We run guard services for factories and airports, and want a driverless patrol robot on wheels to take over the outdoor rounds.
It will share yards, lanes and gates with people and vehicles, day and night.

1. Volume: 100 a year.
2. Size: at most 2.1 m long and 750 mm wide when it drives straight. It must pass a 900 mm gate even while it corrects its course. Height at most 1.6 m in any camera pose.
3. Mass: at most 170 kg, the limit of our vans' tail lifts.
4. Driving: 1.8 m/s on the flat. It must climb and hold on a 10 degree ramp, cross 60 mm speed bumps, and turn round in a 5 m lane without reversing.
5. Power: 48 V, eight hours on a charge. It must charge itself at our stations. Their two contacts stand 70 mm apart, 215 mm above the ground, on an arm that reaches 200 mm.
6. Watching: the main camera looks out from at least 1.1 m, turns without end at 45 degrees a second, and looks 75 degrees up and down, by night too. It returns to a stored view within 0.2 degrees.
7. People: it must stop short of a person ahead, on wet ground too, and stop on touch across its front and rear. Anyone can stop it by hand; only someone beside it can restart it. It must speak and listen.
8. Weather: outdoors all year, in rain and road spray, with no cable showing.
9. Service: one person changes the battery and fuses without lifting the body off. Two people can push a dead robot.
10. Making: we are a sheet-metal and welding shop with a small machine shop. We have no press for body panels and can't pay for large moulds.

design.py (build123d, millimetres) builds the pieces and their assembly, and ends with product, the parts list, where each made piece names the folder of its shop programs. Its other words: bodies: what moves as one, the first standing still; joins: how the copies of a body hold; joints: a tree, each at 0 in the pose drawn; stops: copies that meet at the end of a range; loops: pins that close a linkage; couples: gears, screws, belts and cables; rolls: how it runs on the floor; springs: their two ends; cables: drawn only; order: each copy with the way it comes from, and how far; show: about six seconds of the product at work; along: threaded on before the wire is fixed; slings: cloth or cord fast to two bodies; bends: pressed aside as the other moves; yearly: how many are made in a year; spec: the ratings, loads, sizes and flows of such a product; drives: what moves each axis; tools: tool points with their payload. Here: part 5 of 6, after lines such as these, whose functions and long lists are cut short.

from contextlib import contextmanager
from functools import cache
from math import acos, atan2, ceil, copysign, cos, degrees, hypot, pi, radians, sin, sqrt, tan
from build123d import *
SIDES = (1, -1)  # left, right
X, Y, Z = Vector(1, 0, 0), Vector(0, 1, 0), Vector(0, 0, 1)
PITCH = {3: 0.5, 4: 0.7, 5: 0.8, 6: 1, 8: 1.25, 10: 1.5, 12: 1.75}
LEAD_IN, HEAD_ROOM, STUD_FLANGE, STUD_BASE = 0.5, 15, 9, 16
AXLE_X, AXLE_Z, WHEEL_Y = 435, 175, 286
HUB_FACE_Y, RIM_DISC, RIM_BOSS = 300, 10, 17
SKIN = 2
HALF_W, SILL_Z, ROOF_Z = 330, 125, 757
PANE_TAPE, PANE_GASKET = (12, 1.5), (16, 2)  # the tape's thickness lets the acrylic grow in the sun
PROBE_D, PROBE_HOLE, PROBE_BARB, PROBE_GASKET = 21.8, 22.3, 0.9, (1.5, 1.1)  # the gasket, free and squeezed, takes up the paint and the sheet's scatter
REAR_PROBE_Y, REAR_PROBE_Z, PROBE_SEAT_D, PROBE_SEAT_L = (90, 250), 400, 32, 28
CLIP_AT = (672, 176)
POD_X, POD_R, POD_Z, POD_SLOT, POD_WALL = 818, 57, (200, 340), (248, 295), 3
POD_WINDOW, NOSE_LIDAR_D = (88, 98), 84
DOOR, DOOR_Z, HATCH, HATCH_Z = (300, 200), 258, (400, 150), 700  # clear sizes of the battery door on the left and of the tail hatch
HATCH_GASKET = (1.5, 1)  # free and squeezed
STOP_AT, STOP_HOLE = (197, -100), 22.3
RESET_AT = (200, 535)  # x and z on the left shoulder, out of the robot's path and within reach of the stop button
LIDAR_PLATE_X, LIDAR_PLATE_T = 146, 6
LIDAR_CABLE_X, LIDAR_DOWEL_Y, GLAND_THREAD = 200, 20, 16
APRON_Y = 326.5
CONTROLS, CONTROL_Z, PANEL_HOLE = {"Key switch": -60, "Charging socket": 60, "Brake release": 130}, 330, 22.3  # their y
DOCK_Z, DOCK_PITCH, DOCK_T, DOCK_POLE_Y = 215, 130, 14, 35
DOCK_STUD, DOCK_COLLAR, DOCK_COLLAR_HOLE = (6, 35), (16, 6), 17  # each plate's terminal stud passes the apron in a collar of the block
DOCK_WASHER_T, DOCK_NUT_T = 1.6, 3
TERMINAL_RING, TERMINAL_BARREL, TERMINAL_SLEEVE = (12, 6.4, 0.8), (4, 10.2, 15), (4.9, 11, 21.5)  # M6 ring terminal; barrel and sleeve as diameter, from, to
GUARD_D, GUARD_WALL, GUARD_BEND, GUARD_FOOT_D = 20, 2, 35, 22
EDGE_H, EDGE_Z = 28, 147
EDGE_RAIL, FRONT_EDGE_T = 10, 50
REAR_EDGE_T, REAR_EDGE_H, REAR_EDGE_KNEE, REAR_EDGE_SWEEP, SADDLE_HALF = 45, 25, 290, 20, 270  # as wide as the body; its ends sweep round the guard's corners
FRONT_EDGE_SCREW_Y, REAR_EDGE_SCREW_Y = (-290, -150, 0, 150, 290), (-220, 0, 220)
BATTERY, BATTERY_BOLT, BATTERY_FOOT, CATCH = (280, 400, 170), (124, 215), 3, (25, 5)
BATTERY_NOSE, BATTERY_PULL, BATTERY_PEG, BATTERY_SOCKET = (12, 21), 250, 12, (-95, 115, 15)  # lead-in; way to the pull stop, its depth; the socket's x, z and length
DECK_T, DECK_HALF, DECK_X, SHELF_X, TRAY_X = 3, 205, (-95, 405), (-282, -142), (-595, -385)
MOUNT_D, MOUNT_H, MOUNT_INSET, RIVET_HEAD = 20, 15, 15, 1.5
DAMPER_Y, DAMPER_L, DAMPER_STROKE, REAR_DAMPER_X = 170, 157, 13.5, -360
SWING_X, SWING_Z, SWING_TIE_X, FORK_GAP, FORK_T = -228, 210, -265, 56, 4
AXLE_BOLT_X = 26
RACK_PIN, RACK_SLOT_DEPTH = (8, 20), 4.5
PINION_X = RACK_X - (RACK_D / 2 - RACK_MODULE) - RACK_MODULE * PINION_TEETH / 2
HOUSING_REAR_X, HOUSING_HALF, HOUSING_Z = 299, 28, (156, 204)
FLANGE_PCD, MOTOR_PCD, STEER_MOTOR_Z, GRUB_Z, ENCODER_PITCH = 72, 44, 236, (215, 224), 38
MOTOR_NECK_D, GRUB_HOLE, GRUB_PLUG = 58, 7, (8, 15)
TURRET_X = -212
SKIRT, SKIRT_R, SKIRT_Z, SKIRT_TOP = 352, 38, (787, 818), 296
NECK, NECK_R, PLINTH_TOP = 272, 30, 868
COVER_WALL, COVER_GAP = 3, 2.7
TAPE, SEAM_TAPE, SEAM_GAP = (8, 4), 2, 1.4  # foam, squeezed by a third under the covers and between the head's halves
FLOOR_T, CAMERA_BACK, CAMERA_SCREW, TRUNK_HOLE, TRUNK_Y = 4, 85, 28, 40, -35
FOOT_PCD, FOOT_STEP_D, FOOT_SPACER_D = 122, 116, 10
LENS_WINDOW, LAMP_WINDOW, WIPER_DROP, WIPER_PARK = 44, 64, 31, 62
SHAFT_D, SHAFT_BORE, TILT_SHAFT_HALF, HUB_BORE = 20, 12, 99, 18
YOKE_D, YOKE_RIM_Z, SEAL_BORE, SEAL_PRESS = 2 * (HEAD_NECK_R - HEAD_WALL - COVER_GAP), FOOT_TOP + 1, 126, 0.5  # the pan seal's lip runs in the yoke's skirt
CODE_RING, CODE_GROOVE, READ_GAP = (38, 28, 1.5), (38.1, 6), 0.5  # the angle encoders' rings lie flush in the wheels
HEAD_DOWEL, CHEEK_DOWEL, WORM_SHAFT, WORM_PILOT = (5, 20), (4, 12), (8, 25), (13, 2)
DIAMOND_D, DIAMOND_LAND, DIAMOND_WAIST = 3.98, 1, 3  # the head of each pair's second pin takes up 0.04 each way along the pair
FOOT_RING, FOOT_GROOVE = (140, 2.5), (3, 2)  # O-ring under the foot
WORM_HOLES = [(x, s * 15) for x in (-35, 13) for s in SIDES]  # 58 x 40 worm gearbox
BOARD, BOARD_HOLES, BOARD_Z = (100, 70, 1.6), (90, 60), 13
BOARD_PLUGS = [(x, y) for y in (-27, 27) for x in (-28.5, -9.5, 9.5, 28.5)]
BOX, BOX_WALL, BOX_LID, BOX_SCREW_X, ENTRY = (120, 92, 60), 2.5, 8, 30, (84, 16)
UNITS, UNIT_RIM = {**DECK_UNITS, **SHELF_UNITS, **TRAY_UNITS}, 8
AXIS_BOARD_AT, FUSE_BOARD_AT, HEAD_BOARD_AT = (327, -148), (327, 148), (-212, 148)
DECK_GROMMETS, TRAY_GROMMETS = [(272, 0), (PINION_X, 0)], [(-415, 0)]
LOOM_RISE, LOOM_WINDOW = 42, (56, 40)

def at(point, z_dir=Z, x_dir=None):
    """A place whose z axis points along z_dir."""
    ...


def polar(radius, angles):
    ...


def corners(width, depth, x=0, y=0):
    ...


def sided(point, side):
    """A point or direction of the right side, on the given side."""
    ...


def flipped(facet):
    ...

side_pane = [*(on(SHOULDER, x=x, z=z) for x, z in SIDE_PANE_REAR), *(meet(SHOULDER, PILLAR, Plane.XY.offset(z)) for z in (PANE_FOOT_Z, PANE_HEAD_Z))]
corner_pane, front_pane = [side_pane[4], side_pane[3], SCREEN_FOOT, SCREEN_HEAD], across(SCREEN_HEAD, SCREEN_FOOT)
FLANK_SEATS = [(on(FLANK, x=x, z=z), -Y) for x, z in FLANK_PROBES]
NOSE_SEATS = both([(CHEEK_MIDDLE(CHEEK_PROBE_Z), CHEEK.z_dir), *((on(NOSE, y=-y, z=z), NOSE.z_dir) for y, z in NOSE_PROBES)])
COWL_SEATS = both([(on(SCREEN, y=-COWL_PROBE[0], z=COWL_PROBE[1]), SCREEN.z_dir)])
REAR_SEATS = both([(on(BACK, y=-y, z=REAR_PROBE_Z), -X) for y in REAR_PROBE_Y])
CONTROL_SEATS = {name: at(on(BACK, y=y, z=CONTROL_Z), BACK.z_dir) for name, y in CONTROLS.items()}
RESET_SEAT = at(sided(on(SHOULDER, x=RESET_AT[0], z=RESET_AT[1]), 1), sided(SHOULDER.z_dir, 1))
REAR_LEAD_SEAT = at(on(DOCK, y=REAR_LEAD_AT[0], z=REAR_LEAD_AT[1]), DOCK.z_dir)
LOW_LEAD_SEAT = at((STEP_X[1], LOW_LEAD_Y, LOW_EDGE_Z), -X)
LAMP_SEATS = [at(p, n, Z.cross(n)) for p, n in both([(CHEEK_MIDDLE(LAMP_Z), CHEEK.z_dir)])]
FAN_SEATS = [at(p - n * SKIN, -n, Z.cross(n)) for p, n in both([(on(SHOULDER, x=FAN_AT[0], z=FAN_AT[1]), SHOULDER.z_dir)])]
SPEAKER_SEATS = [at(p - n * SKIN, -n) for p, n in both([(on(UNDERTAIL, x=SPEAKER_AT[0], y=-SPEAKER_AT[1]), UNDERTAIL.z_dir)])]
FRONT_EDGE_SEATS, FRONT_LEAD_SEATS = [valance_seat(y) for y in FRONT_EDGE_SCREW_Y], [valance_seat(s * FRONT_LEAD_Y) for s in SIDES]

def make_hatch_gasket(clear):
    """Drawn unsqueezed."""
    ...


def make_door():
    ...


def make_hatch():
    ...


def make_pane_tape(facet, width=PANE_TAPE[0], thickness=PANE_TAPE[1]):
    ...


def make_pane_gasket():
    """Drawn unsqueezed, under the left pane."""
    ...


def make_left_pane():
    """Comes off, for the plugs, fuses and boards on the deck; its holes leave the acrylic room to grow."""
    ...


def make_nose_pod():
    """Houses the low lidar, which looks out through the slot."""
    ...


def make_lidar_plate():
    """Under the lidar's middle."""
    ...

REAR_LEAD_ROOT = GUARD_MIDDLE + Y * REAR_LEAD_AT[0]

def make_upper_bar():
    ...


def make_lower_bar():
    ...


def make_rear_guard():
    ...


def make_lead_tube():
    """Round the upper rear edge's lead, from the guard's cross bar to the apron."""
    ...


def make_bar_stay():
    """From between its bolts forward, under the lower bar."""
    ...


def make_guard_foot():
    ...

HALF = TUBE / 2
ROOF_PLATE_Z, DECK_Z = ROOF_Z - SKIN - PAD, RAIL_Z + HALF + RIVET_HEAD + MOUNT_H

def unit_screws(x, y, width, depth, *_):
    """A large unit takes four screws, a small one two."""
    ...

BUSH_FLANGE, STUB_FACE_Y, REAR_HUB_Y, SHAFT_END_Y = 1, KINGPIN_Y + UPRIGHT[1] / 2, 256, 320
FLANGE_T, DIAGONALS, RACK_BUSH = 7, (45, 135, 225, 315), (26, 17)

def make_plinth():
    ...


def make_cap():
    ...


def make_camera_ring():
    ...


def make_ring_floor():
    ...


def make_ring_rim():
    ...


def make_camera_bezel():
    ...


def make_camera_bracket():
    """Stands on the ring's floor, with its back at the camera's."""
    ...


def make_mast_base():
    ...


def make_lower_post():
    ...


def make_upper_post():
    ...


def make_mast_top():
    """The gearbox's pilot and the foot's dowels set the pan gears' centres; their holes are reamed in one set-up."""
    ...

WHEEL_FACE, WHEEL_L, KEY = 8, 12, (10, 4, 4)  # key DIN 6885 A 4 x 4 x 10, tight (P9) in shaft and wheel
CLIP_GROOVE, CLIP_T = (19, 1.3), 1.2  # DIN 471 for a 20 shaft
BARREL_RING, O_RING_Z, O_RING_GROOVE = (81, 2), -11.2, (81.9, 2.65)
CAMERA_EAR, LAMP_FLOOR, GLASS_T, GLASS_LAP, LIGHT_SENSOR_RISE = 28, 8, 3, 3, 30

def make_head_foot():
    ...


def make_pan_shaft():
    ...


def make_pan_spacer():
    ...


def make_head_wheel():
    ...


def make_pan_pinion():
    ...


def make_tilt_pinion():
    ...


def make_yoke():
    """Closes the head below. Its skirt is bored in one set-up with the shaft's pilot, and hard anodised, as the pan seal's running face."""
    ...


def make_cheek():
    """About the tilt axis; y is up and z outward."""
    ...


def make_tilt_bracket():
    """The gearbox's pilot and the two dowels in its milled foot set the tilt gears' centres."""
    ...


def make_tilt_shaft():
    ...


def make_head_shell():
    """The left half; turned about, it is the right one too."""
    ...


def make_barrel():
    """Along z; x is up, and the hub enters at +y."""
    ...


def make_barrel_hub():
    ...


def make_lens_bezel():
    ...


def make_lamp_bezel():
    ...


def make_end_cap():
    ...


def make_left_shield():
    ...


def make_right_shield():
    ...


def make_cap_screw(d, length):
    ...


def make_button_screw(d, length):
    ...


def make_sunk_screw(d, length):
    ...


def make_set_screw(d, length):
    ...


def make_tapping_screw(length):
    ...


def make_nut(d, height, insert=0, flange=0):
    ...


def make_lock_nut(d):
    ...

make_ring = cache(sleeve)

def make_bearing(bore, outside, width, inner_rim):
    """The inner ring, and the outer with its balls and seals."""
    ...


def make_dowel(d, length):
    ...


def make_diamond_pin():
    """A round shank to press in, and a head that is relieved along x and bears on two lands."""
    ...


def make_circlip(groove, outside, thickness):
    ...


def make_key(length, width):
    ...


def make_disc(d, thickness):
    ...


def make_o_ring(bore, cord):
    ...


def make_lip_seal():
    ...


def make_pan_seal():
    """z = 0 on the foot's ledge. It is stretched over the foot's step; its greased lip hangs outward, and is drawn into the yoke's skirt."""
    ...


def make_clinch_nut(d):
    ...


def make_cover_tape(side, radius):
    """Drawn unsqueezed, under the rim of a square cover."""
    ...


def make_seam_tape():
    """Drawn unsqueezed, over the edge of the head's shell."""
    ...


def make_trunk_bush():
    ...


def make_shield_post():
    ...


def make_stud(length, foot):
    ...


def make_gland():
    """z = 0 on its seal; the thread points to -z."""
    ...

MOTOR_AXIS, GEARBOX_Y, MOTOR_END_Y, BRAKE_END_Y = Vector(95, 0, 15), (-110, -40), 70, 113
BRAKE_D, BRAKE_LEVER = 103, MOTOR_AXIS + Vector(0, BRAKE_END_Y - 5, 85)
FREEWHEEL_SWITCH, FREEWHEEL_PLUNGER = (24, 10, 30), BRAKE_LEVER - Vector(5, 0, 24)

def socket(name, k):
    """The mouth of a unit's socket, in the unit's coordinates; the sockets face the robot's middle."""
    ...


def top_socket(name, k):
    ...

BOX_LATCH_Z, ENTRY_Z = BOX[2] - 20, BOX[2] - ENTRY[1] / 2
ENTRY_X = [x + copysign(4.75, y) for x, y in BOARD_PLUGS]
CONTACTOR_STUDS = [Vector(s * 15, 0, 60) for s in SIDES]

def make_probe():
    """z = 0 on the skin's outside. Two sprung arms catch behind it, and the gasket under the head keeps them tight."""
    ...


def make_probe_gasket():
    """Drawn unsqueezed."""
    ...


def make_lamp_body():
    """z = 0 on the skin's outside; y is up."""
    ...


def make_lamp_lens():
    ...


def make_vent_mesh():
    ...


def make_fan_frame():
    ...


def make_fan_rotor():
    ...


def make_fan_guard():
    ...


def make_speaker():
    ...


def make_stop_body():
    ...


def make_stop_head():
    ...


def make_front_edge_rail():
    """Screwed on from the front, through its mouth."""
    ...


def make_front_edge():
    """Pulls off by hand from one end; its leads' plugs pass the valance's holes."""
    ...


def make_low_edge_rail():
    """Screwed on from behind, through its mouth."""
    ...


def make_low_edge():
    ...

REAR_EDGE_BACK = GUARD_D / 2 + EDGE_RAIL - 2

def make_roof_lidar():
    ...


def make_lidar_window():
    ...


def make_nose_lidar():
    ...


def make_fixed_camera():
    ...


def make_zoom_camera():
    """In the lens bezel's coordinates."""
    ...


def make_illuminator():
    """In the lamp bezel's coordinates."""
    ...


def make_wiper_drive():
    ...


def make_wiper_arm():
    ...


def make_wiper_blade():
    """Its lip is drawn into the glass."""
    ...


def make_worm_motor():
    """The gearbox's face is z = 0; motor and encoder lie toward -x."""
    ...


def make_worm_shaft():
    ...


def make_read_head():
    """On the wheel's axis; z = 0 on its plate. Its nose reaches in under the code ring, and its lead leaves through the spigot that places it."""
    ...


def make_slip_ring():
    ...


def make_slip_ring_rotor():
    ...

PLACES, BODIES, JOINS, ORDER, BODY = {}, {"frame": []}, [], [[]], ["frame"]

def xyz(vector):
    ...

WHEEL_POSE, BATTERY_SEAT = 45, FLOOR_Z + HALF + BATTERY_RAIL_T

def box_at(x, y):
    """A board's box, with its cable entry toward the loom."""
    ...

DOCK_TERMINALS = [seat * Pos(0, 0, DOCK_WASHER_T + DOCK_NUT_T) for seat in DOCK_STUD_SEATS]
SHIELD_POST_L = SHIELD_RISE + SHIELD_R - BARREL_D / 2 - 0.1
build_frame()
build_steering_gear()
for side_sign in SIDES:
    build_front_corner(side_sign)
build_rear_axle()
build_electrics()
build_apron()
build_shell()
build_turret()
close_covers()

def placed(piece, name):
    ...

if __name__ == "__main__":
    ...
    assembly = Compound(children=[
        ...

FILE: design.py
        *placed(make_pane_tape(side_pane), "Right pane tape"),  # Right pane tape
        *placed(make_pane_tape(flipped(corner_pane)), "Left corner pane tape"),  # Left corner pane tape
        *placed(make_pane_tape(corner_pane), "Right corner pane tape"),  # Right corner pane tape
        *placed(make_pane_tape(front_pane), "Windscreen tape"),  # Windscreen tape
        *placed(make_lamp_body(), "Lamp"),  # Lamp
        *placed(make_lamp_lens(), "Lamp lens"),  # Lamp lens
        *placed(make_vent_mesh(), "Vent mesh"),  # Vent mesh
        *placed(make_fan_frame(), "Fan"),  # Fan
        *placed(make_fan_rotor(), "Fan rotor"),  # Fan rotor
        *placed(make_fan_guard(), "Fan guard"),  # Fan guard
        *placed(make_speaker(), "Speaker"),  # Speaker
        *placed(make_nose_pod(), "Nose pod"),  # Nose pod
        *placed(make_nose_lidar(), "Nose lidar"),  # Nose lidar
        *placed(make_lidar_plate(), "Lidar plate"),  # Lidar plate
        *placed(make_roof_lidar(), "Roof lidar"),  # Roof lidar
        *placed(make_lidar_window(), "Lidar window"),  # Lidar window
        *placed(make_gland(), "Lidar gland"),  # Lidar gland
        *placed(make_nut(GLAND_THREAD, 5), "Gland nut"),  # Gland nut
        *placed(make_stop_body(), "Stop button"),  # Stop button
        *placed(make_stop_head(), "Stop button head"),  # Stop button head
        *placed(make_front_edge(), "Front contact edge"),  # Front contact edge
        *placed(make_front_edge_rail(), "Front edge rail"),  # Front edge rail
        *placed(make_low_edge(), "Low contact edge"),  # Low contact edge
        *placed(make_low_edge_rail(), "Low edge rail"),  # Low edge rail
        *placed(make_lower_bar(), "Lower bar"),  # Lower bar
        *placed(make_upper_bar(), "Upper bar"),  # Upper bar
        *placed(make_bar_stay(), "Bar stay"),  # Bar stay
        *placed(make_rear_guard(), "Rear guard"),  # Rear guard
        *placed(make_lead_tube(), "Lead tube"),  # Lead tube
        *placed(make_guard_foot(), "Guard foot"),  # Guard foot
        *placed(make_mast_base(), "Mast base"),  # Mast base
        *placed(make_lower_post(), "Lower post"),  # Lower post
        *placed(make_trunk_bush(), "Trunk bush"),  # Trunk bush
        *placed(make_cover_tape(SKIRT, SKIRT_R), "Plinth tape"),  # Plinth tape
        *placed(make_plinth(), "Plinth"),  # Plinth
        *placed(make_ring(16, 8.4, COVER_WALL), "Post spacer"),  # Post spacer
        *placed(make_camera_ring(), "Camera ring"),  # Camera ring
        *placed(make_ring_floor(), "Ring floor"),  # Ring floor
        *placed(make_ring_rim(), "Ring rim"),  # Ring rim
        *placed(make_cover_tape(NECK + 2, NECK_R), "Cap tape"),  # Cap tape
        *placed(make_probe(), "Microphone"),  # Microphone
        *placed(make_probe_gasket(), "Microphone gasket"),  # Microphone gasket
        *placed(make_camera_bezel(), "Camera bezel"),  # Camera bezel
        *placed(make_disc(36, 2), "Camera glass"),  # Camera glass
        *placed(make_camera_bracket(), "Camera bracket"),  # Camera bracket
        *placed(make_fixed_camera(), "Fixed camera"),  # Fixed camera
        *placed(make_set_screw(8, 40), "Stud M8x40"),  # Stud M8x40
        *placed(make_upper_post(), "Upper post"),  # Upper post
        *placed(make_mast_top(), "Mast top"),  # Mast top
        *placed(make_worm_motor(), "Pan motor"),  # Pan motor
        *placed(make_worm_shaft(), "Pan motor shaft"),  # Pan motor shaft
        *placed(make_slip_ring(), "Slip ring"),  # Slip ring
        *placed(make_slip_ring_rotor(), "Slip ring rotor"),  # Slip ring rotor
        *placed(make_ring(SHAFT_BORE + 0.4, 7.8, 8), "Drive sleeve"),  # Drive sleeve
        *placed(make_pan_pinion(), "Pan pinion"),  # Pan pinion
        *placed(make_read_head(), "Angle read head"),  # Angle read head
        *placed(make_ring(*CODE_RING), "Code ring"),  # Code ring
        *placed(make_cap(), "Cap"),  # Cap
        *placed(make_ring(FOOT_SPACER_D, 5.3, COVER_WALL), "Foot spacer"),  # Foot spacer
        *placed(make_ring(22, 8.4, 2), "Sealing washer"),  # Sealing washer
        *placed(make_dowel(*HEAD_DOWEL), "Head dowel"),  # Head dowel
        *placed(make_pan_shaft(), "Pan shaft"),  # Pan shaft
        *placed(make_yoke(), "Yoke"),  # Yoke
        *placed(make_ring(YOKE_D + 2 * TAPE[1], YOKE_D, TAPE[0]), "Neck tape"),  # Neck tape
        *placed(make_cheek(), "Cheek"),  # Cheek
        *placed(make_dowel(*CHEEK_DOWEL), "Cheek dowel"),  # Cheek dowel
        *placed(make_diamond_pin(), "Diamond pin"),  # Diamond pin
        *placed(make_ring(13.94, SHAFT_BORE, 3.5), "Yoke bush"),  # Yoke bush
        *placed(make_tilt_bracket(), "Tilt bracket"),  # Tilt bracket
        *placed(make_worm_motor(), "Tilt motor"),  # Tilt motor
        *placed(make_worm_shaft(), "Tilt motor shaft"),  # Tilt motor shaft
        *placed(make_tilt_pinion(), "Tilt pinion"),  # Tilt pinion
        *placed(make_head_wheel(), "Head wheel"),  # Head wheel
        *placed(make_tilt_shaft(), "Tilt shaft"),  # Tilt shaft
        *placed(make_key(*KEY[:2]), "Wheel key"),  # Wheel key
        *placed(make_circlip(CLIP_GROOVE[0], 23.6, CLIP_T), "Circlip 20"),  # Circlip 20
        *placed(make_ring(8.94, 7, 4.5), "Wire bush"),  # Wire bush
        *placed(make_head_foot(), "Head foot"),  # Head foot
        *placed(make_o_ring(*FOOT_RING), "Foot O-ring"),  # Foot O-ring
        *placed(make_pan_seal(), "Pan seal"),  # Pan seal
        *placed(make_pan_spacer(), "Pan spacer"),  # Pan spacer
        *placed(make_head_shell(), "Head shell"),  # Head shell
        *placed(make_lip_seal(), "Lip seal"),  # Lip seal
        *placed(make_seam_tape(), "Seam tape"),  # Seam tape
        *placed(make_barrel(), "Barrel"),  # Barrel
        *placed(make_barrel_hub(), "Barrel hub"),  # Barrel hub
        *placed(make_lamp_bezel(), "Lamp bezel"),  # Lamp bezel
        *placed(make_o_ring(*BARREL_RING), "Barrel O-ring"),  # Barrel O-ring
        *placed(make_disc(LAMP_WINDOW + 2 * GLASS_LAP, GLASS_T), "Lamp glass"),  # Lamp glass
        *placed(make_illuminator(), "Illuminator"),  # Illuminator
        *placed(make_end_cap(), "End cap"),  # End cap
        *placed(make_shield_post(), "Shield post"),  # Shield post
        *placed(make_left_shield(), "Left shield"),  # Left shield
        *placed(make_lens_bezel(), "Lens bezel"),  # Lens bezel
        *placed(make_disc(LENS_WINDOW + 2 * GLASS_LAP, GLASS_T), "Lens glass"),  # Lens glass
        *placed(make_disc(5, 9), "Light sensor"),  # Light sensor
        *placed(make_wiper_drive(), "Wiper drive"),  # Wiper drive
        *placed(make_disc(3, 20), "Wiper shaft"),  # Wiper shaft
        *placed(make_wiper_arm(), "Wiper arm"),  # Wiper arm
        *placed(make_wiper_blade(), "Wiper blade"),  # Wiper blade
        *placed(make_zoom_camera(), "Zoom camera"),  # Zoom camera
        *placed(make_right_shield(), "Right shield"),  # Right shield
        *placed(make_door(), "Door"),  # Door
        *placed(make_hatch(), "Hatch"),  # Hatch
        *placed(make_left_pane(), "Left pane"),  # Left pane
        *placed(make_hatch_gasket(DOOR), "Door gasket"),  # Door gasket
        *placed(make_hatch_gasket(HATCH), "Hatch gasket"),  # Hatch gasket
        *placed(make_pane_gasket(), "Pane gasket"),  # Pane gasket
        *placed(make_nut(8, 6.5), "Weld nut M8"),  # Weld nut M8
        *placed(make_bearing(12, 28, 8, 17.1)[0], "Bearing 6001 inner"),  # Bearing 6001 inner
        *placed(make_bearing(12, 28, 8, 17.1)[1], "Bearing 6001 outer"),  # Bearing 6001 outer
        *placed(make_bearing(25, 47, 12, 32)[0], "Bearing 6005 inner"),  # Bearing 6005 inner
        *placed(make_bearing(25, 47, 12, 32)[1], "Bearing 6005 outer"),  # Bearing 6005 outer
        *placed(make_button_screw(3, 8), "Button screw M3x8"),  # Button screw M3x8
        *placed(make_cap_screw(6, 14), "Cap screw M6x14"),  # Cap screw M6x14
        *placed(make_cap_screw(5, 16), "Cap screw M5x16"),  # Cap screw M5x16
        *placed(make_set_screw(6, 8), "Set screw M6x8"),  # Set screw M6x8
        *placed(make_cap_screw(6, 20), "Cap screw M6x20"),  # Cap screw M6x20
        *placed(make_bearing(17, 40, 12, 24.4)[0], "Bearing 6203 inner"),  # Bearing 6203 inner
        *placed(make_bearing(17, 40, 12, 24.4)[1], "Bearing 6203 outer"),  # Bearing 6203 outer
        *placed(make_ring(12, 6.4, 1.6), "Washer M6"),  # Washer M6
        *placed(make_ring(24, 13, 2.5), "Washer M12"),  # Washer M12
        *placed(make_lock_nut(12), "Lock nut M12"),  # Lock nut M12

        *placed(make_lock_nut(6), "Lock nut M6"),  # Lock nut M6
        *placed(make_nut(6, DOCK_NUT_T), "Jam nut M6"),  # Jam nut M6
        *placed(make_nut(12, 6), "Jam nut M12"),  # Jam nut M12
        *placed(make_nut(10, 10, flange=21.8), "Flange nut M10"),  # Flange nut M10
        *placed(make_cap_screw(8, 50), "Cap screw M8x50"),  # Cap screw M8x50
        *placed(make_lock_nut(8), "Lock nut M8"),  # Lock nut M8
        *placed(make_nut(10, 5), "Jam nut M10"),  # Jam nut M10
        *placed(make_cap_screw(10, 35), "Cap screw M10x35"),  # Cap screw M10x35
        *placed(make_cap_screw(10, 45), "Cap screw M10x45"),  # Cap screw M10x45
        *placed(make_lock_nut(10), "Lock nut M10"),  # Lock nut M10
        *placed(make_cap_screw(10, 25), "Cap screw M10x25"),  # Cap screw M10x25
        *placed(make_cap_screw(8, 16), "Cap screw M8x16"),  # Cap screw M8x16
        *placed(make_ring(37, 13, 3), "Large washer M12"),  # Large washer M12
        *placed(make_button_screw(6, 20), "Button screw M6x20"),  # Button screw M6x20
        *placed(make_button_screw(3, 6), "Button screw M3x6"),  # Button screw M3x6
        *placed(make_button_screw(4, 10), "Button screw M4x10"),  # Button screw M4x10
        *placed(make_button_screw(6, 8), "Button screw M6x8"),  # Button screw M6x8
        *placed(make_ring(30, 22, 4), "Ring nut M22"),  # Ring nut M22
        *placed(make_button_screw(5, 10), "Button screw M5x10"),  # Button screw M5x10
        *placed(make_button_screw(8, 12), "Button screw M8x12"),  # Button screw M8x12
        *placed(make_clinch_nut(6), "Clinch nut M6"),  # Clinch nut M6
        *placed(make_clinch_nut(4), "Clinch nut M4"),  # Clinch nut M4
        *placed(make_clinch_nut(8), "Clinch nut M8"),  # Clinch nut M8
        *placed(make_cap_screw(8, 25), "Cap screw M8x25"),  # Cap screw M8x25
        *placed(make_button_screw(8, 30), "Button screw M8x30"),  # Button screw M8x30
        *placed(make_button_screw(4, 25), "Button screw M4x25"),  # Button screw M4x25
        *placed(make_stud(12, STUD_FLANGE), "Weld stud M4x12"),  # Weld stud M4x12
        *placed(make_lock_nut(4), "Lock nut M4"),  # Lock nut M4
        *placed(make_stud(35, STUD_BASE), "Bonding stud M4x35"),  # Bonding stud M4x35
        *placed(make_tapping_screw(13), "Tapping screw 2.9x13"),  # Tapping screw 2.9x13
        *placed(make_sunk_screw(5, 12), "Sunk screw M5x12"),  # Sunk screw M5x12
        *placed(make_button_screw(4, 6), "Button screw M4x6"),  # Button screw M4x6
        *placed(make_button_screw(6, 10), "Button screw M6x10"),  # Button screw M6x10
        *placed(make_cap_screw(8, 12), "Cap screw M8x12"),  # Cap screw M8x12
        *placed(make_sunk_screw(8, 20), "Sunk screw M8x20"),  # Sunk screw M8x20
        *placed(make_sunk_screw(4, 12), "Sunk screw M4x12"),  # Sunk screw M4x12
        *placed(make_set_screw(4, 5), "Set screw M4x5"),  # Set screw M4x5
        *placed(make_button_screw(3, 10), "Button screw M3x10"),  # Button screw M3x10
        *placed(make_cap_screw(4, 16), "Cap screw M4x16"),  # Cap screw M4x16
        *placed(make_sunk_screw(5, 16), "Sunk screw M5x16"),  # Sunk screw M5x16
        *placed(make_button_screw(4, 8), "Button screw M4x8"),  # Button screw M4x8
        *placed(make_bearing(20, 32, 7, 23.8)[0], "Bearing 6804 inner"),  # Bearing 6804 inner
        *placed(make_bearing(20, 32, 7, 23.8)[1], "Bearing 6804 outer"),  # Bearing 6804 outer
        *placed(make_bearing(20, 42, 12, 27)[0], "Bearing 6004 inner"),  # Bearing 6004 inner
        *placed(make_bearing(20, 42, 12, 27)[1], "Bearing 6004 outer"),  # Bearing 6004 outer
        *placed(make_cap_screw(5, 25), "Cap screw M5x25"),  # Cap screw M5x25
        *placed(make_cap_screw(4, 12), "Cap screw M4x12"),  # Cap screw M4x12
        *placed(make_tapping_screw(16), "Tapping screw 2.9x16"),  # Tapping screw 2.9x16
        *placed(make_set_screw(5, 8), "Set screw M5x8"),  # Set screw M5x8
        *placed(make_ring(9, 4.3, 0.8), "Nylon washer M4"),  # Nylon washer M4
    ])


# ---------------------------------------------------------------- the product

STEEL, C45, SHEET, ALU = "mild steel S235", "steel C45", "aluminium 5052-H32", "aluminium 6061-T6"
BLUE, WHITE, BLACK = "#4fb8f0 paint", "#eeeeec paint", "black paint"
STANDARDS = {"Cap screw": "ISO4762", "Button screw": "ISO7380", "Sunk screw": "ISO10642", "Set screw": "ISO4026", "Tapping screw": "TAPPING", "Lock nut": "ISO10511",
             "Jam nut": "ISO4035", "Washer": "ISO7089", "Nylon washer": "NYLON", "Clinch nut": "CLINCH", "Stud": "ROD", "Bearing": "BEARING"}


def made(material, finish, *names):
    return {name: {"folder": name.lower().replace(" ", "_"), "material": material, "finish": finish} for name in names}


def bought(what, material, finish, grams, *threads, **more):
    return {"bought": what, "material": material, "finish": finish, "grams": grams, **({"threads": list(threads)} if threads else {}), **more}


def thread(d, start, way, length, male=False, pitch=None):
    return {"male": male, "d": d, "pitch": pitch or PITCH[d], "from": xyz(start), "to": xyz(Vector(start) + way * length)}


def boxed(name, what, finish, grams):
    """The body is open below, as a car's engine bay is, so each unit is bought in a sealed case."""
    return {name: bought(f"{what}, sealed to IP65", "aluminium", finish, grams, *(thread(4, (x, y, 0), Z, 9) for x, y in unit_screws(0, 0, *UNITS[name][2:])))}


TRANSAXLE = ("transaxle 48 V 1000 W, brushless motor, 25:1 differential gearbox, 24 V 8 N m spring brake with varistor and armature switch, hand release with a 2 NC freewheel switch, "
             "1024 pulse encoder with two separate outputs")
DAMPER = "coil-over damper, 157 between 8 mm eyes, 27 stroke, with bump rubber, spring 17 N/mm, wire 5, free length 120"
WHEEL = "wheel 3.00-8, tubeless tyre on a cast aluminium rim, 4 x 90, bore 50, 120 kg, with snap-in hub cap"
STEERING_MOTOR = "planetary gear motor 56 mm, 24 V 60 W, 30 rpm, 10 N m, IP65, with a sealed output shaft"
PAN_DRIVE, TILT_DRIVE = (f"self-locking worm gear motor 58 x 40, 24 V 15 W, {rating}, output in two ball bearings, with Hall encoder"
                         for rating in ("30 rpm, 1.8 N m, slip clutch 3 N m", "10 rpm, 3.5 N m, slip clutch 6 N m"))
SLIP_RING, WIPER_DRIVE = "capsule slip ring 22 mm, 12 ways of 2 A and Ethernet", "self-parking wiper gear motor 12 V 1 W, 0.1 N m, with its crank for a 105 degree sweep"
BOOT_KIT, ROOF_LIDAR = "rack bellows, cuffs 32 and 20, 73 long, NBR, with two stainless ear clamps", "forward lidar 116 x 70 x 72, 16 lines, 12 V 9 W"
FRONT_EDGE = f"four-wire safety contact edge {FRONT_EDGE_T} x {EDGE_H}, 24 V, with a snap-in foot and plugs on its leads"
REAR_EDGE = f"four-wire safety contact edge {REAR_EDGE_T} x {REAR_EDGE_H}, 24 V, with live ends, bonded to its aluminium carrier, through which its lead leaves"
ROD_ENDS = {d: f"rod end M{d}, male, right-hand, bore {d}, {load} kN" for d, load in ((10, 14), (12, 19))}
LAMP_UNIT, FAN_UNIT, DOCK_UNIT = "LED headlamp 12 V 15 W", "axial fan 92 x 92 x 25, 12 V 2 W, 87 m3/h", "docking contact block, 2 poles, 60 V 20 A"
PROBE_UNIT, MIC_UNIT = (f"{what}, snap-in for a {PROBE_HOLE} hole in panels of 2.0 to 2.3, with its foam ring" for what in ("ultrasonic probe 40 kHz, 12 V bus", "weatherproof microphone, 12 V"))
STOP_UNIT, PANEL_THREAD = "emergency stop button 22 mm, twist release, 2 NC 6 A", thread(22, (0, 0, 0), -Z, 13, True, 1.5)
RING_TERMINAL = "crimp ring terminal M6, blue, 1.5-2.5 mm2"
WORM_THREADS = [thread(4, (x, y, 0), -Z, 6) for x, y in WORM_HOLES]

PIECES = {
    **made(STEEL, BLACK, "Floor beam", "Sill rail", "Battery rail", "Battery catch", "Hoop post", "Hoop beam", "Fork", "Spine", "Bulkhead", "Top rail", "Brace", "Nose beam", "Tail post", "Post cap",
           "Tail stub", "Tail beam", "Roof post", "Roof plate", "Damper beam", "Lug", "Wishbone tube", "Wishbone boss", "Wishbone fork", "Swing tie", "Swing arm", "Swing tube",
           "Short swing tube", "Rear floor beam", "Lower bar", "Upper bar", "Bar stay", "Rear guard", "Guard foot", "Lead tube"),
    **made("structural steel S355", BLACK, "Wishbone web"),
    **made(SHEET, BLUE, "Apron", "Quarter", "Wheel liner", "Roof", "Left side", "Right side", "Tail", "Screen frame", "Bonnet", "Nose", "Ledge", "Valance", "Camera ring", "Ring floor", "Ring rim",
           "Door frame", "Door", "Hatch frame", "Hatch", "Liner stay"),
    **made(SHEET, "aluminium", "Belly pan", "Deck", "Shelf", "Tray", "Camera bracket"),
    **made(SHEET, WHITE, "Left shield", "Right shield"),
    **made("acrylic", "#08080a plastic", "Left pane", "Right pane", "Left corner pane", "Right corner pane", "Windscreen", "Camera bezel"),
    **made(ALU, "aluminium", "Rack housing", "Motor flange", "Mast base", "Mast top", "Lower post", "Upper post", "Yoke", "Cheek", "Tilt bracket", "Head wheel", "Pan spacer"),
    **made(ALU, "black anodised aluminium", "Upright", "Front hub"),
    **made(ALU, WHITE, "Lidar plate", "Head foot", "Barrel", "Barrel hub", "Lens bezel", "Lamp bezel", "End cap"),
    **made(C45, "nickel", "Kingpin"),
    **made(C45, "zinc steel", "Stub axle", "Rear hub", "Rack"),
    **made(C45, "blackened steel", "Hub spacer"),
    **made(C45, "steel", "Steering pinion", "Pan pinion", "Tilt pinion"),
    **made("stainless steel 304", "stainless steel", "Pan shaft", "Tilt shaft", "Tie rod", "Wishbone sleeve", "Swing sleeve"),
    **made("ASA", "#eeeeec plastic", "Plinth", "Cap", "Head shell"),
    **made("PA12", BLUE, "Nose pod", "Probe seat"),
    **made("FR4", "green", "Axis board", "Fuse board"),

    **{name: {"bought": f"{standard} {name.removeprefix(kind).split()[0]}"} for name in PLACES for kind, standard in STANDARDS.items() if name.startswith(kind + " ")},
    "Wishbone pivot screw": {"bought": "ISO4762 M10x120", "finish": "zinc steel"},
    "Swing pivot screw": {"bought": "ISO4762 M10x80", "finish": "zinc steel"},
    "Cap screw M10x25": {"bought": "ISO4762 M10x25", "finish": "zinc steel"},
    "Clinch nut M8": bought("self-clinching nut M8, for a 10.5 hole", "steel", "zinc steel", 3.6, thread(8, (0, 0, -0.9), Z, 6.4)),
    "Encoder magnet": bought("encoder magnet 6 x 2.5, magnetised across its diameter, in a brass carrier with a 6 stem", "brass", "brass", 6.5),
    **{name: bought("hardened dowel pin {} m6 x {}, steel, ISO 8734".format(*size), "steel", "steel", grams)
       for name, size, grams in (("Rack stop pin", RACK_PIN, 7.8), ("Head dowel", HEAD_DOWEL, 3), ("Cheek dowel", CHEEK_DOWEL, 1.2))},
    "Diamond pin": bought("hardened diamond locating pin {} m6 x {}, head {}, steel".format(*CHEEK_DOWEL, DIAMOND_D), "steel", "steel", 0.9),
    **{f"{name} tape": bought("black acrylic foam bonding tape {} x {}".format(*PANE_TAPE), "foam", "black", grams)
       for name, grams in (("Right pane", 20), ("Left corner pane", 10), ("Right corner pane", 10), ("Windscreen", 12))},
    "Pane gasket": bought("self-adhesive EPDM foam tape {} x {}".format(*PANE_GASKET), "foam", "black", 7),
    **{f"{name} gasket": bought(f"self-adhesive EPDM foam tape 14 x {HATCH_GASKET[0]}", "foam", "black", 3.5) for name in ("Door", "Hatch")},
    "Barrel O-ring": {"bought": "ORING {}x{}".format(*BARREL_RING)},
    "Foot O-ring": {"bought": "ORING {}x{}".format(*FOOT_RING)},
    **{name: bought("self-adhesive EPDM foam tape {} x {}".format(*TAPE), "foam", "light grey", grams) for name, grams in (("Plinth tape", 6), ("Cap tape", 5), ("Neck tape", 2))},
    "Seam tape": bought(f"self-adhesive EPDM foam tape 3 x {SEAM_TAPE}", "foam", "black", 0.4),
    "Weld nut M8": bought("hexagon weld nut M8, DIN 929", "steel", BLACK, 5.5, thread(8, (0, 0, 0), Z, 6.5)),
    "Post spacer": bought("aluminium spacer 16 x 8.4 x 3", "aluminium", "aluminium", 1.2),
    "Foot spacer": bought("aluminium spacer 10 x 5.3 x 3", "aluminium", "aluminium", 0.5),
    "Sealing washer": bought("sealing washer 22 x 8.4 x 2, stainless with a bonded EPDM face", "stainless steel", "stainless steel", 3.5),
    "Trunnion bush": bought("wrapped composite bush 8 x 10 x 8", "mild steel strip with sintered bronze and PTFE lining", "tin-plated steel", 1.7),
    "Rack boot": bought(BOOT_KIT, "rubber NBR", "black rubber", 13),
    "Boot clamp": bought(BOOT_KIT, "stainless steel", "stainless steel", 3),
    "Boot end clamp": bought(BOOT_KIT, "stainless steel", "stainless steel", 2),
    "Pan seal": bought(f"rotary lip seal with an outer lip, EPDM, for a {FOOT_STEP_D} seat in a {SEAL_BORE} bore", "rubber EPDM", "black rubber", 16),
    "Sealing plug": bought("rubber sealing plug {} x {}, NBR, for a {} hole".format(*GRUB_PLUG, GRUB_HOLE), "rubber NBR", "black rubber", 0.8),
    "Yoke bush": bought("nylon cable bush 14 x 12 x 3.5", "PA6", "black plastic", 0.2),
    "Lead grommet": bought("rubber grommet for an 8 mm hole, 8 x 4, 2 mm panel", "rubber", "black rubber", 0.5, flexible=True),
    "Lidar gland": bought("sealed nylon gland for a 7 lead, thread M16 x 1.5", "PA6", "black plastic", 8, thread(GLAND_THREAD, (0, 0, 0), -Z, 8, True, 1.5)),
    "Gland nut": bought("gland lock nut M16 x 1.5, nylon", "PA6", "black plastic", 1.3, thread(GLAND_THREAD, (0, 0, 0), Z, 5, pitch=1.5)),
    "Loom holder": bought("nylon loom holder {} x {} on a stand, M4".format(*LOOM_WINDOW), "PA6", "black plastic", 11, thread(4, (0, 0, 0), Z, 9)),
    "Terminal boot": bought("rubber terminal boot for a 10 stud", "rubber", "red rubber", 2.5),
    "Board box": bought("enclosure {} x {} x {}, IP65, with brass inserts".format(*BOX), "PC", "light grey plastic", 105,
                        *(thread(3, (x, y, BOARD_Z), -Z, 7) for x, y in corners(*BOARD_HOLES)), *(thread(4, (s * BOX_SCREW_X, 0, 0), Z, 8) for s in SIDES)),
    "Box lid": bought("enclosure lid {} x {}, with gasket and two latches".format(*BOX), "PC", "light grey plastic", 42),
    "Cable entry": bought("split cable entry seal {} x {}, 8 leads of 3 to 6, IP65".format(*ENTRY), "rubber", "black rubber", 10),
    "Trunk bush": bought("nylon cable bush for a 40 hole", "PA6", "black plastic", 4),
    "Drive sleeve": bought("rubber sleeve 8 x 12 x 8", "rubber", "black rubber", 0.7),
    "Weld stud M4x12": bought(f"weld stud M4 x 12, with a {STUD_FLANGE} flange, aluminium AlMg3", SHEET, "aluminium", 0.5, thread(4, (0, 0, 2), Z, 10, True)),
    "Bonding stud M4x35": bought(f"bonding stud M4 x 35, on a {STUD_BASE} base, stainless", "stainless steel", "stainless steel", 4.5, thread(4, (0, 0, 2), Z, 33, True)),
    "Trunnion screw": bought("shoulder screw 8 x 20, M6, ISO 7379, 12.9", "steel", "blackened steel", 14, thread(6, (0, 0, 0), -Z, 11, True)),
    "Flange nut M10": bought("serrated flange nut M10, class 8, zinc plated, DIN 6923", "steel", "zinc steel", 13, thread(10, (0, 0, 0), Z, 10)),
    "Ring nut M22": bought("slotted ring or lock nut M22x1.5, 6 slots, 30 x 4", "brass", "nickel", 11, thread(22, (0, 0, 0), Z, 4, pitch=1.5)),
    "Rivet nut": bought("blind rivet nut M6, flat head, sheet 0.5-3, steel", "zinc steel", "zinc steel", 4.3, thread(6, (0, 0, -7.5), -Z, 6.5)),
    "Sunk rivet nut": bought("blind rivet nut M6, countersunk head, sheet 1.7-4.5, steel", "zinc steel", "zinc steel", 4.2, thread(6, (0, 0, -8), -Z, 7)),
    "Large washer M12": bought("large or penny washer ISO7093 M12, 37 x 3, zinc steel", "steel", "zinc steel", 22),
    "Circlip 15": bought("shaft circlip DIN 471 15 x 1, groove 14.3 x 1.1", "spring steel", "blackened spring steel", 0.7, flexible=True),
    "Circlip 20": bought("shaft circlip DIN 471 20 x 1.2, groove 19 x 1.3", "spring steel", "blackened spring steel", 1.3, flexible=True),
    "Hub key": bought("parallel key DIN6885 A 6 x 6 x 28, steel C45", C45, "bright steel", 7.5),
    "Wheel key": bought("parallel key DIN6885 A 4 x 4 x 10, steel C45", C45, "bright steel", 1.2),
    **{name: bought("flanged composite bush 15 x 17 x 12, flange 23", "mild steel strip with sintered bronze and PTFE lining", "tin-plated steel", 6) for name in ("Pivot bush", "Kingpin bush")},
    "Rack bush": bought("flanged sintered bronze bush 20 x 26 x 20, flange 32 x 3", "sintered bronze", "bronze", 35),
    "Lip seal": bought("rotary shaft seal 30 x 47 x 7, type A, nbr", "rubber", "black rubber", 16),
    "Tie spacer": bought("rod end spacer 13 x 10.2 x 4", "steel", "zinc steel", 1.6),
    "Shield post": bought("hexagon standoff M3 x 20, male and female, stainless", "stainless steel", "stainless steel", 4, thread(3, (0, 0, 0), -Z, 8, True), thread(3, (0, 0, SHIELD_POST_L), -Z, 7)),
    "Rubber mount": bought("rubber buffer mount 20 x 15 M6, stud 18 mm and tapped hole", "rubber", "black rubber", 18, thread(6, (0, 0, 0), -Z, 18, True), thread(6, (0, 0, MOUNT_H), -Z, 6)),
    "Grommet": bought("rubber grommet for a 30 mm hole, 30 x 24, 3 mm panel", "rubber", "black rubber", 4.5, flexible=True),
    "Cable clip": bought("P-clip 9 mm, band 12 wide, rubber-lined steel, M4", "zinc steel", "zinc steel", 5),
    "Wishbone rod end": bought(ROD_ENDS[12], "zinc steel", "zinc steel", 59, thread(12, (0, 0, -54), Z, 33, True)),
    "Wishbone ball": bought(ROD_ENDS[12], "bearing steel", "chrome", 26),
    "Tie rod end": bought(ROD_ENDS[10], "zinc steel", "zinc steel", 37, thread(10, (0, 0, -48), Z, 29, True)),
    "Tie rod ball": bought(ROD_ENDS[10], "bearing steel", "chrome", 17),

    "Rim": bought(WHEEL, "aluminium", "aluminium", 1500, inside="black paint"),
    "Tyre": bought(WHEEL, "rubber", "black rubber", 1600),
    "Hub cap": bought(WHEEL, "ABS", "chrome", 12),
    "Damper body": bought(DAMPER, "aluminium", "black anodised aluminium", 170),
    "Damper rod": bought(DAMPER, "steel", "chrome", 110),
    "Damper buffer": bought(DAMPER, "rubber", "black rubber", 6),
    "Damper spring": bought(DAMPER, "spring steel", BLACK, 180),
    "Axle case": bought(TRANSAXLE, "aluminium", "dark grey paint", 7200, *(thread(8, (x, y, SWING_Z - HALF - AXLE_Z), -Z, 18) for x, y in corners(2 * AXLE_BOLT_X, 2 * DAMPER_Y))),
    "Drive motor": bought(TRANSAXLE, "aluminium", BLACK, 3900),
    "Drive brake": bought(TRANSAXLE, "steel", "zinc steel", 1500),
    "Freewheel switch": bought(TRANSAXLE, "PA6", "black plastic", 12),
    "Drive encoder": bought(TRANSAXLE, "aluminium", BLACK, 90),
    "Half shaft": bought(TRANSAXLE, "steel", "steel", 380, thread(12, (0, 0, HUB_FACE_Y), Z, SHAFT_END_Y - HUB_FACE_Y, True)),
    "Steering motor": bought(STEERING_MOTOR, "steel", "zinc steel", 1700, *(thread(5, (x, y, 0), -Z, 10) for x, y in polar(MOTOR_PCD / 2, DIAGONALS))),
    "Steering motor shaft": bought(STEERING_MOTOR, "steel", "steel", 35),
    "Steering encoder": bought("magnetic angle encoder, 12 bit, 3.3 V, sealed", "PA6", "black plastic", 18),
    "Pan motor": bought(PAN_DRIVE, "zinc", "zinc steel", 390, *WORM_THREADS),
    "Pan motor shaft": bought(PAN_DRIVE, "steel", "steel", 16),
    "Tilt motor": bought(TILT_DRIVE, "zinc", "zinc steel", 390, *WORM_THREADS),
    "Tilt motor shaft": bought(TILT_DRIVE, "steel", "steel", 16),
    "Slip ring": bought(SLIP_RING, "PA6", "black plastic", 28),
    "Slip ring rotor": bought(SLIP_RING, "PA6", "black plastic", 6),
    "Angle read head": bought("read head of an absolute magnetic ring encoder, 14 bit, PWM output, 3.3 V, potted", "PA6", "black plastic", 4),
    "Code ring": bought("magnetic code ring {} x {} x {} for an absolute encoder, on a steel back".format(*CODE_RING), "steel", "blackened steel", 4.5),
    "Wiper drive": bought(WIPER_DRIVE, "steel", "zinc steel", 18),
    "Wiper shaft": bought(WIPER_DRIVE, "stainless steel", "stainless steel", 1),
    "Wiper arm": bought("camera wiper arm 50 with blade", "stainless steel", BLACK, 2.3),
    "Wiper blade": bought("camera wiper arm 50 with blade", "rubber", "black rubber", 0.2),

    "Battery": bought("lithium-ion battery 48 V 60 Ah, in a steel case, with handle, protection board, thermistor, 60 A fuse, and one keyed socket for load and charge", "steel", "dark grey paint", 20000),
    **boxed("Computer", "fanless computer 12 V 35 W, with CAN and two switched outputs", "dark grey paint", 2400),
    **boxed("Network switch", "Ethernet switch, 8 ports that feed 12 V, 45 W", BLACK, 380),
    **boxed("Router", "cellular and Wi-Fi router with two aerials, 12 V 6 W", BLACK, 300),
    **boxed("Converter 24 V", "DC converter 48 V to 24 V, 240 W", "aluminium", 800),
    **boxed("Converter 12 V", "DC converter 48 V to 12 V, 240 W", "aluminium", 800),
    **boxed("Inertial unit", "inertial unit, 9 axes, USB, 5 V 0.5 W", BLACK, 60),
    **boxed("Sonar controller", "sonar bus controller, 12 V 3 W", BLACK, 110),
    **boxed("Traction controller", "brushless motor controller 48 V 60 A, with CAN and a safe torque off input", "aluminium", 1400),
    **boxed("Contactor", "sealed contactor 48 V 100 A with precharge and mirror contact, coil 24 V 2 W with suppressor", "black plastic", 430),
    **boxed("Fuse box", "fuse box with 40 A, 20 A, 15 A and 1 A fuses for 80 V, and a 48 V 30 A key relay", "black plastic", 220),
    **boxed("Amplifier", "audio amplifier 24 V, 2 x 15 W", BLACK, 120),
    **boxed("Safety controller", "two-channel safety controller 24 V 5 W, with edge, speed and direction monitoring, reset, a two-pole 2 A brake output and a 6 A safety relay", "yellow plastic", 380),
    **boxed("Charge selector", "charge selector 60 V 15 A, with a fuse and a diode for each of two inputs, and a plug-present contact", BLACK, 130),
    "Reset button": bought("blue reset button for a 22 hole, sealed, 1 NO, 24 V 1 A", "PA6", "blue plastic", 35, PANEL_THREAD),
    "Brake release": bought("key-locked pull handle for a 22 hole, with its Bowden cable", "zinc", "chrome", 120, PANEL_THREAD),
    "Key switch": bought("key switch 22 mm, 60 V 1 A", "zinc", "chrome", 60, PANEL_THREAD),
    "Charging socket": bought("charging socket 22 mm, 2 poles and a pilot, 60 V 15 A", "zinc", "black plastic", 40, PANEL_THREAD),
    "Stop button": bought(STOP_UNIT, "PA6", "dark grey plastic", 40, PANEL_THREAD),
    "Stop button head": bought(STOP_UNIT, "PA6", "#b0202a plastic", 10),
    "Dock block": bought(DOCK_UNIT, "PA6", "black plastic", 90, *(thread(5, (s * DOCK_PITCH / 2, 0, 0), Z, 10) for s in SIDES)),
    "Dock contact": bought("docking contact plate 50 x 24 x 2, 20 A, with a terminal stud M{} x {}".format(*DOCK_STUD), "brass", "nickel", 28, thread(DOCK_STUD[0], (0, 0, 0), -Z, DOCK_STUD[1], True)),
    "Ring terminal": bought(RING_TERMINAL, "copper, tinned", "tin", 1.1),
    "Terminal sleeve": bought(RING_TERMINAL, "pvc", "blue plastic", 0.1),
    "Front contact edge": bought(FRONT_EDGE, "rubber", "black rubber", 440),
    "Front edge rail": bought(f"aluminium C rail {EDGE_H} x {EDGE_RAIL} for a contact edge, mitred and drilled by the edge's maker", "aluminium", "black anodised aluminium", 185),
    "Low contact edge": bought(f"{FRONT_EDGE}, straight, {2 * APRON_Y:.0f} long", "rubber", "black rubber", 425),
    "Low edge rail": bought(f"aluminium C rail {EDGE_H} x {EDGE_RAIL} x {2 * APRON_Y:.0f} for a contact edge, drilled by the edge's maker", "aluminium", "black anodised aluminium", 180),
    "Rear contact edge": bought(REAR_EDGE, "rubber", "black rubber", 330),
    "Rear edge rail": bought(REAR_EDGE, "aluminium", "black anodised aluminium", 400, *(thread(4, (-GUARD_D / 2, y, 0), -X, EDGE_RAIL - 3) for y in REAR_EDGE_SCREW_Y)),
    "Ultrasonic probe": bought(PROBE_UNIT, "ABS", "#123a78 plastic", 12),
    "Ultrasonic probe gasket": bought(PROBE_UNIT, "foam", "black", 0.05),
    "Microphone": bought(MIC_UNIT, "ABS", "#10243c plastic", 12),
    "Microphone gasket": bought(MIC_UNIT, "foam", "black", 0.05),
    "Lamp": bought(LAMP_UNIT, "aluminium", "chrome", 380),
    "Lamp lens": bought(LAMP_UNIT, "PC", "clear", 50),
    "Fan": bought(FAN_UNIT, "PBT-GF30", "black plastic", 60),
    "Fan rotor": bought(FAN_UNIT, "PBT-GF30", "black plastic", 35),
    "Fan guard": bought("wire finger guard for a 92 fan", "steel", "chrome", 18),
    "Wire bush": bought("nylon cable bush 9 x 7 x 4.5", "PA6", "black plastic", 0.2),
    "Vent mesh": bought("filter mat 200 x 100", "foam", "black", 4),
    "Speaker": bought("weatherproof loudspeaker 78 mm, 8 ohm 15 W", "steel", BLACK, 260),
    "Roof lidar": bought(ROOF_LIDAR, "aluminium", "#e4e0e6 paint", 680, thread(5, (0, 0, 0), Z, 9)),
    "Lidar window": bought(ROOF_LIDAR, "PC", "#8c8a86 plastic", 4),
    "Nose lidar": bought("single line lidar 84 mm, 12 V 4 W, with two field outputs", "PC", "#08080a plastic", 320, *(thread(4, (10, s * 25, 0), Z, 9) for s in SIDES)),
    "Fixed camera": bought("network camera module 42 x 42 with wide lens, 12 V 2 W", "aluminium", BLACK, 70, *(thread(3, (s * CAMERA_SCREW / 2, s * CAMERA_SCREW / 2, 0), Z, 8) for s in SIDES)),
    "Zoom camera": bought("30x zoom network camera, 12 V 5 W, with its board for light sensor, lamp and wiper", "aluminium", BLACK, 280),
    "Illuminator": bought("LED illuminator, 7 lamps on a heat sink, with a switched driver, 12 V 10 W", "aluminium", "chrome", 190),
    "Light sensor": bought("light sensor 5 mm", "PC", "#20242c plastic", 1),
    "Camera glass": bought("glass window 36 x 2", "glass", "clear", 5),
    "Lens glass": bought("glass window 50 x 3", "glass", "clear", 15),
    "Lamp glass": bought("glass window 70 x 3", "glass", "clear", 30),
}

# ---------------------------------------------------------------- the harness

CABLES, SHELF_Z = [], DECK_Z + DECK_T
LOOM_X, LOOM_Z = (-540, 455), SHELF_Z + LOOM_RISE  # the loom runs through its holders along the middle of deck, shelf and tray


def cable(d, *points, finish="black rubber"):
    """Runs straight between its points and bends round them. A point lies on the frame, or is (body, point)."""
    bodies, spots = zip(*((p[0], Vector(p[1])) if isinstance(p, tuple) and isinstance(p[0], str) else ("frame", Vector(p)) for p in points))
    runs = [b - a for a, b in zip(spots, spots[1:])]
    room = [run.length * (0.95 if k in (0, len(runs) - 1) else 0.48) for k, run in enumerate(runs)]
    route = [(bodies[0], spots[0], runs[0])]
    for k in range(1, len(runs)):
        cut = min(4.5 * d * max(tan(radians(runs[k - 1].get_angle(runs[k])) / 2), 0.5), room[k - 1], room[k])
        route += [(bodies[k], spots[k] - runs[k - 1].normalized() * cut, runs[k - 1]), (bodies[k], spots[k] + runs[k].normalized() * cut, runs[k])]
    route.append((bodies[-1], spots[-1], runs[-1]))
    CABLES.append({"d": d, "finish": finish, "through": [[body, xyz(spot), xyz(way.normalized())] for body, spot, way in route]})


def loomed(d, first, second, finish="black rubber"):
    """A cable that joins the loom between two branches; each branch runs from its terminal toward the loom."""
    row, column = divmod(len(CABLES) % 20, 5)
    entries = [(min(max(Vector(branch[-1]).X, LOOM_X[0]), LOOM_X[1]), 9 * column - 18, LOOM_Z + 8 * row) for branch in (first, second)]
    if abs(entries[0][0] - entries[1][0]) < 7 * d:
        entries = [(Vector(entries[0]) + Vector(entries[1])) / 2]
    cable(d, *first, *entries, *reversed(second), finish=finish)


def port(name, k):
    return [Vector(*UNITS[name][:2], SHELF_Z) + socket(name, k)]


def top_port(name, k):
    mouth = Vector(*UNITS[name][:2], SHELF_Z) + top_socket(name, k)
    over = SHELF_Z + 86 + 0.35 * (abs(mouth.Y) - abs(UNITS[name][1]))
    return [mouth, (mouth.X, mouth.Y, over), (mouth.X, copysign(65, mouth.Y), over)]


def plug(board, k):
    """From a plug on a board, out through its box's cable entry."""
    (x, y), way = BOARD_PLUGS[k], ENTRY_X[k]
    return [(box_at(*board) * Pos(p)).position for p in ((x, y, BOARD_Z + BOARD[2]), (way, max(y, -6), ENTRY_Z), (way, -BOX[1] / 2 - 40, ENTRY_Z))]


def behind(place, depth, run=30):
    return [(place * Pos(0, 0, -d)).position for d in (depth, depth + run)]


def from_apron(y, *points):
    return [*points, (-640, y, 385), (-612, y, 458), (-575, y, 462)]


def from_dock(k):
    """A 2.5 mm2 lead from the barrel of a dock stud's ring terminal."""
    barrel, _, end = TERMINAL_BARREL
    return from_apron(SIDES[k] * 10, *((DOCK_TERMINALS[k] * Pos(end + run, 0, barrel / 2)).position for run in (0, 32)))


def from_nose(y, *points):
    return [*points, (560, y, 440)]


def from_axle(terminal, way, x, y):
    """Up through the tray, with a loop for the swing arm."""
    (gx, gy), terminal = TRAY_GROMMETS[0], Vector(-AXLE_X, 0, AXLE_Z) + terminal
    return [("swing arm", terminal), ("swing arm", terminal + way), (gx + x - 25, gy + y, 325), (gx + x, gy + y, 395), (gx + x, gy + y, SHELF_Z + 12)]


def from_turret(k, *points):
    """Down through the bushes in the ring's floor and in the roof, as lead k of eleven."""
    x, y = polar(11.5, [360 * k / 11])[0]
    return [*points, *((TURRET_X + x, y, PLINTH_TOP + dz) for dz in (25, -25)), *((TURRET_X + x, TRUNK_Y + y, ROOF_Z + dz) for dz in (32, -60))]


def from_battery(k):
    """From the one plug at the door's end, with slack to lay it aside on the pack's top."""
    (dx, dz), (x, z, length) = corners(11, 11)[k], BATTERY_SOCKET
    x, z, y, over = x + dx, BATTERY_SEAT + z + dz, BATTERY[1] / 2 + length, 362 - dz
    return [(x, y, z), (x, y + 60 - dz, z), (x, y + 60 - dz, over), (dx - 118, 48 - dz, over), (dx - 118, 48 - dz, SHELF_Z + 10)]


def wire_power():
    stud = lambda k: [Vector(*UNITS["Contactor"][:2], SHELF_Z) + CONTACTOR_STUDS[k] + p for p in (Z * 10, Z * 60, Z * 60 - Y * 90)]
    loomed(8, from_battery(0), port("Fuse box", 2), "red rubber")
    loomed(8, port("Fuse box", 1), stud(0), "red rubber")
    loomed(8, stud(1), port("Traction controller", 2), "red rubber")
    loomed(8, from_battery(1), port("Traction controller", 3))
    loomed(5, port("Fuse box", 0), from_apron(-48, *behind(CONTROL_SEATS["Key switch"], 45)))
    loomed(4, port("Fuse box", 3), port("Converter 24 V", 0), "red rubber")
    loomed(4, from_battery(2), port("Converter 24 V", 4))
    loomed(6, port("Converter 24 V", 1), port("Converter 12 V", 0))
    loomed(6, from_apron(45, *behind(CONTROL_SEATS["Charging socket"], 30)), top_port("Charge selector", 0))
    for k, finish in enumerate(("red rubber", "black rubber")):  # the dock's two poles share one plug
        loomed(4, from_dock(k), [Vector(p) + X * 2.5 * SIDES[k] for p in top_port("Charge selector", 1)], finish)
    loomed(4, top_port("Charge selector", 2), port("Fuse box", 4), "red rubber")
    loomed(4, top_port("Charge selector", 4), from_battery(3))
    loomed(5, port("Converter 24 V", 2), top_port("Safety controller", 0))
    loomed(5, top_port("Safety controller", 1), plug(AXIS_BOARD_AT, 0))
    loomed(5, port("Converter 24 V", 3), plug(HEAD_BOARD_AT, 0))
    loomed(5, port("Converter 24 V", 3), top_port("Amplifier", 0))
    loomed(6, port("Converter 12 V", 1), plug(FUSE_BOARD_AT, 0))
    for k, (name, socket_number) in enumerate((("Computer", 9), ("Network switch", 8), ("Router", 1)), 1):
        loomed(5, plug(FUSE_BOARD_AT, k), port(name, socket_number))
    loomed(4, plug(FUSE_BOARD_AT, 4), top_port("Sonar controller", 3))
    loomed(4, plug(FUSE_BOARD_AT, 7), port("Computer", 5), "grey rubber")


def wire_drives():
    (gx, gy), phases = TRAY_GROMMETS[0], port("Traction controller", 4)[0]
    cable(11, *from_axle(MOTOR_AXIS + Vector(0, 10, 62), Z * 30, 0, 0)[:2], (gx - 15, gy - 2, 370), (gx + 12, gy + 4, phases.Z), phases, finish="orange rubber")
    loomed(4, from_axle(MOTOR_AXIS + Vector(0, BRAKE_END_Y + 6, 22), Z * 70, -6, 2), port("Traction controller", 1))
    cable(5, (PINION_X, 0, STEER_MOTOR_Z + 153.5), (PINION_X, 0, SHELF_Z + ENTRY_Z), *reversed(plug(AXIS_BOARD_AT, 1)))
    loomed(4, [(PINION_X - 14, 0, HOUSING_Z[0] - 13), (DECK_GROMMETS[0][0], 0, HOUSING_Z[0] - 13), (*DECK_GROMMETS[0], SHELF_Z + 12)], plug(AXIS_BOARD_AT, 4))
    loomed(4, port("Computer", 8), plug(AXIS_BOARD_AT, 7))
    loomed(4, plug(AXIS_BOARD_AT, 6), plug(HEAD_BOARD_AT, 7))
    loomed(4, port("Computer", 0), port("Traction controller", 0))
    lever = Vector(-AXLE_X, 0, AXLE_Z) + BRAKE_LEVER
    cable(5, ("swing arm", lever - X * 5), ("swing arm", lever - X * 70), (-540, CONTROLS["Brake release"], 270), *reversed(behind(CONTROL_SEATS["Brake release"], 45, 50)))  # Bowden cable


def wire_stops():
    clip = lambda s: [(CLIP_AT[0] + 15, s * (HALF_W - SKIN - 5.5), z) for z in (EDGE_Z, 330)]
    front = [from_nose(s * 30, *behind(seat, -5, 70), *clip(s), (640, s * 150, 380)) for s, seat in zip(SIDES, FRONT_LEAD_SEATS)]
    rear = from_apron(30, REAR_LEAD_ROOT + Vector(5 - REAR_EDGE_BACK, 0, 1), *behind(REAR_LEAD_SEAT, -12, 47), (-690, 150, 225))
    low = from_apron(20, *behind(LOW_LEAD_SEAT, -5, 75), (-690, 140, 215))
    button, reset = behind(Pos(*STOP_AT, ROOF_Z), 47, 100), behind(RESET_SEAT, 45) + [(RESET_AT[0], 55, RESET_AT[1] - 12)]
    coil = [Vector(UNITS["Contactor"][0], UNITS["Contactor"][1] - 27, SHELF_Z + 30)]
    brake = from_axle(MOTOR_AXIS + Vector(0, BRAKE_END_Y - 18, BRAKE_D / 2), Z * 45, 3.5, 7.5)
    freewheel = from_axle(FREEWHEEL_PLUNGER - Vector(20, FREEWHEEL_SWITCH[1] / 2, 0), -Y * 25, -6.5, -3.5)
    speed = from_axle(MOTOR_AXIS + Vector(0, BRAKE_END_Y + 14, 22), Z * 80, -2, 7)
    field = from_nose(-12, (POD_X - NOSE_LIDAR_D / 2, 0, 235), (725, 0, 235))
    branches = (button, *front, rear, reset, coil, plug(AXIS_BOARD_AT, 3), plug(HEAD_BOARD_AT, 3), port("Traction controller", 0), top_port("Charge selector", 3),
                brake, freewheel, speed, field, port("Computer", 10), low)
    for k, branch in enumerate(branches, 2):
        loomed(4, branch, top_port("Safety controller", k), "yellow rubber")


def wire_sensors():
    for first, second in ((port("Computer", 1), port("Network switch", 7)), (port("Computer", 2), port("Router", 0)), (port("Computer", 7), top_port("Inertial unit", 0)),
                          (port("Computer", 3), top_port("Sonar controller", 7)), (port("Computer", 4), top_port("Amplifier", 2))):
        loomed(4, first, second, "grey rubber")
    loomed(7, [(LIDAR_CABLE_X, 0, ROOF_Z + LIDAR_PLATE_T), (LIDAR_CABLE_X, 0, ROOF_Z - 60)], port("Network switch", 6))
    loomed(5, from_nose(12, (POD_X - NOSE_LIDAR_D / 2, 0, 225), (715, 0, 225)), port("Network switch", 5))
    lamps, fans = [behind(seat, 44) for seat in LAMP_SEATS], [[(seat * Pos(45, 0, z)).position for z in (26, 66)] for seat in FAN_SEATS]
    loomed(5, from_nose(70, *lamps[0], (640, 130, 360)), plug(FUSE_BOARD_AT, 5))
    cable(5, *behind(LAMP_SEATS[0] * Pos(0, 45), 44), *reversed(behind(LAMP_SEATS[1] * Pos(0, 45), 44)))
    loomed(3, fans[0] + [(-600, 60, 590)], plug(FUSE_BOARD_AT, 6))
    cable(3, *fans[0], *reversed(fans[1]))
    for k, s in enumerate(SIDES):
        loomed(4, [(SPEAKER_SEATS[k] * Pos(0, 0, z)).position for z in (34, 65)] + [(-600, s * 50, 560)], top_port("Amplifier", 2 * k + 1))
        probes = lambda seats, run=30: [behind(at(sided(p, s), sided(n, s)), 20, run) for p, n in seats]
        right = lambda seats: seats[len(seats) // 2:]
        chains = (probes(FLANK_SEATS + right(NOSE_SEATS)), probes([(p + n * PROBE_SEAT_L, n) for p, n in right(REAR_SEATS)], 40), probes(right(COWL_SEATS)))
        starts = (chains[0][0] + [(-400, s * 190, 545), (-400, s * 60, 545)], from_apron(s * 58, *chains[1][0]), chains[2][0] + [(280, s * 60, 535)])
        for j, (chain, start) in enumerate(zip(chains, starts)):
            loomed(3, start, top_port("Sonar controller", 4 * k + j))
            for first, second in zip(chain, chain[1:]):
                cable(3, *first, *reversed(second))
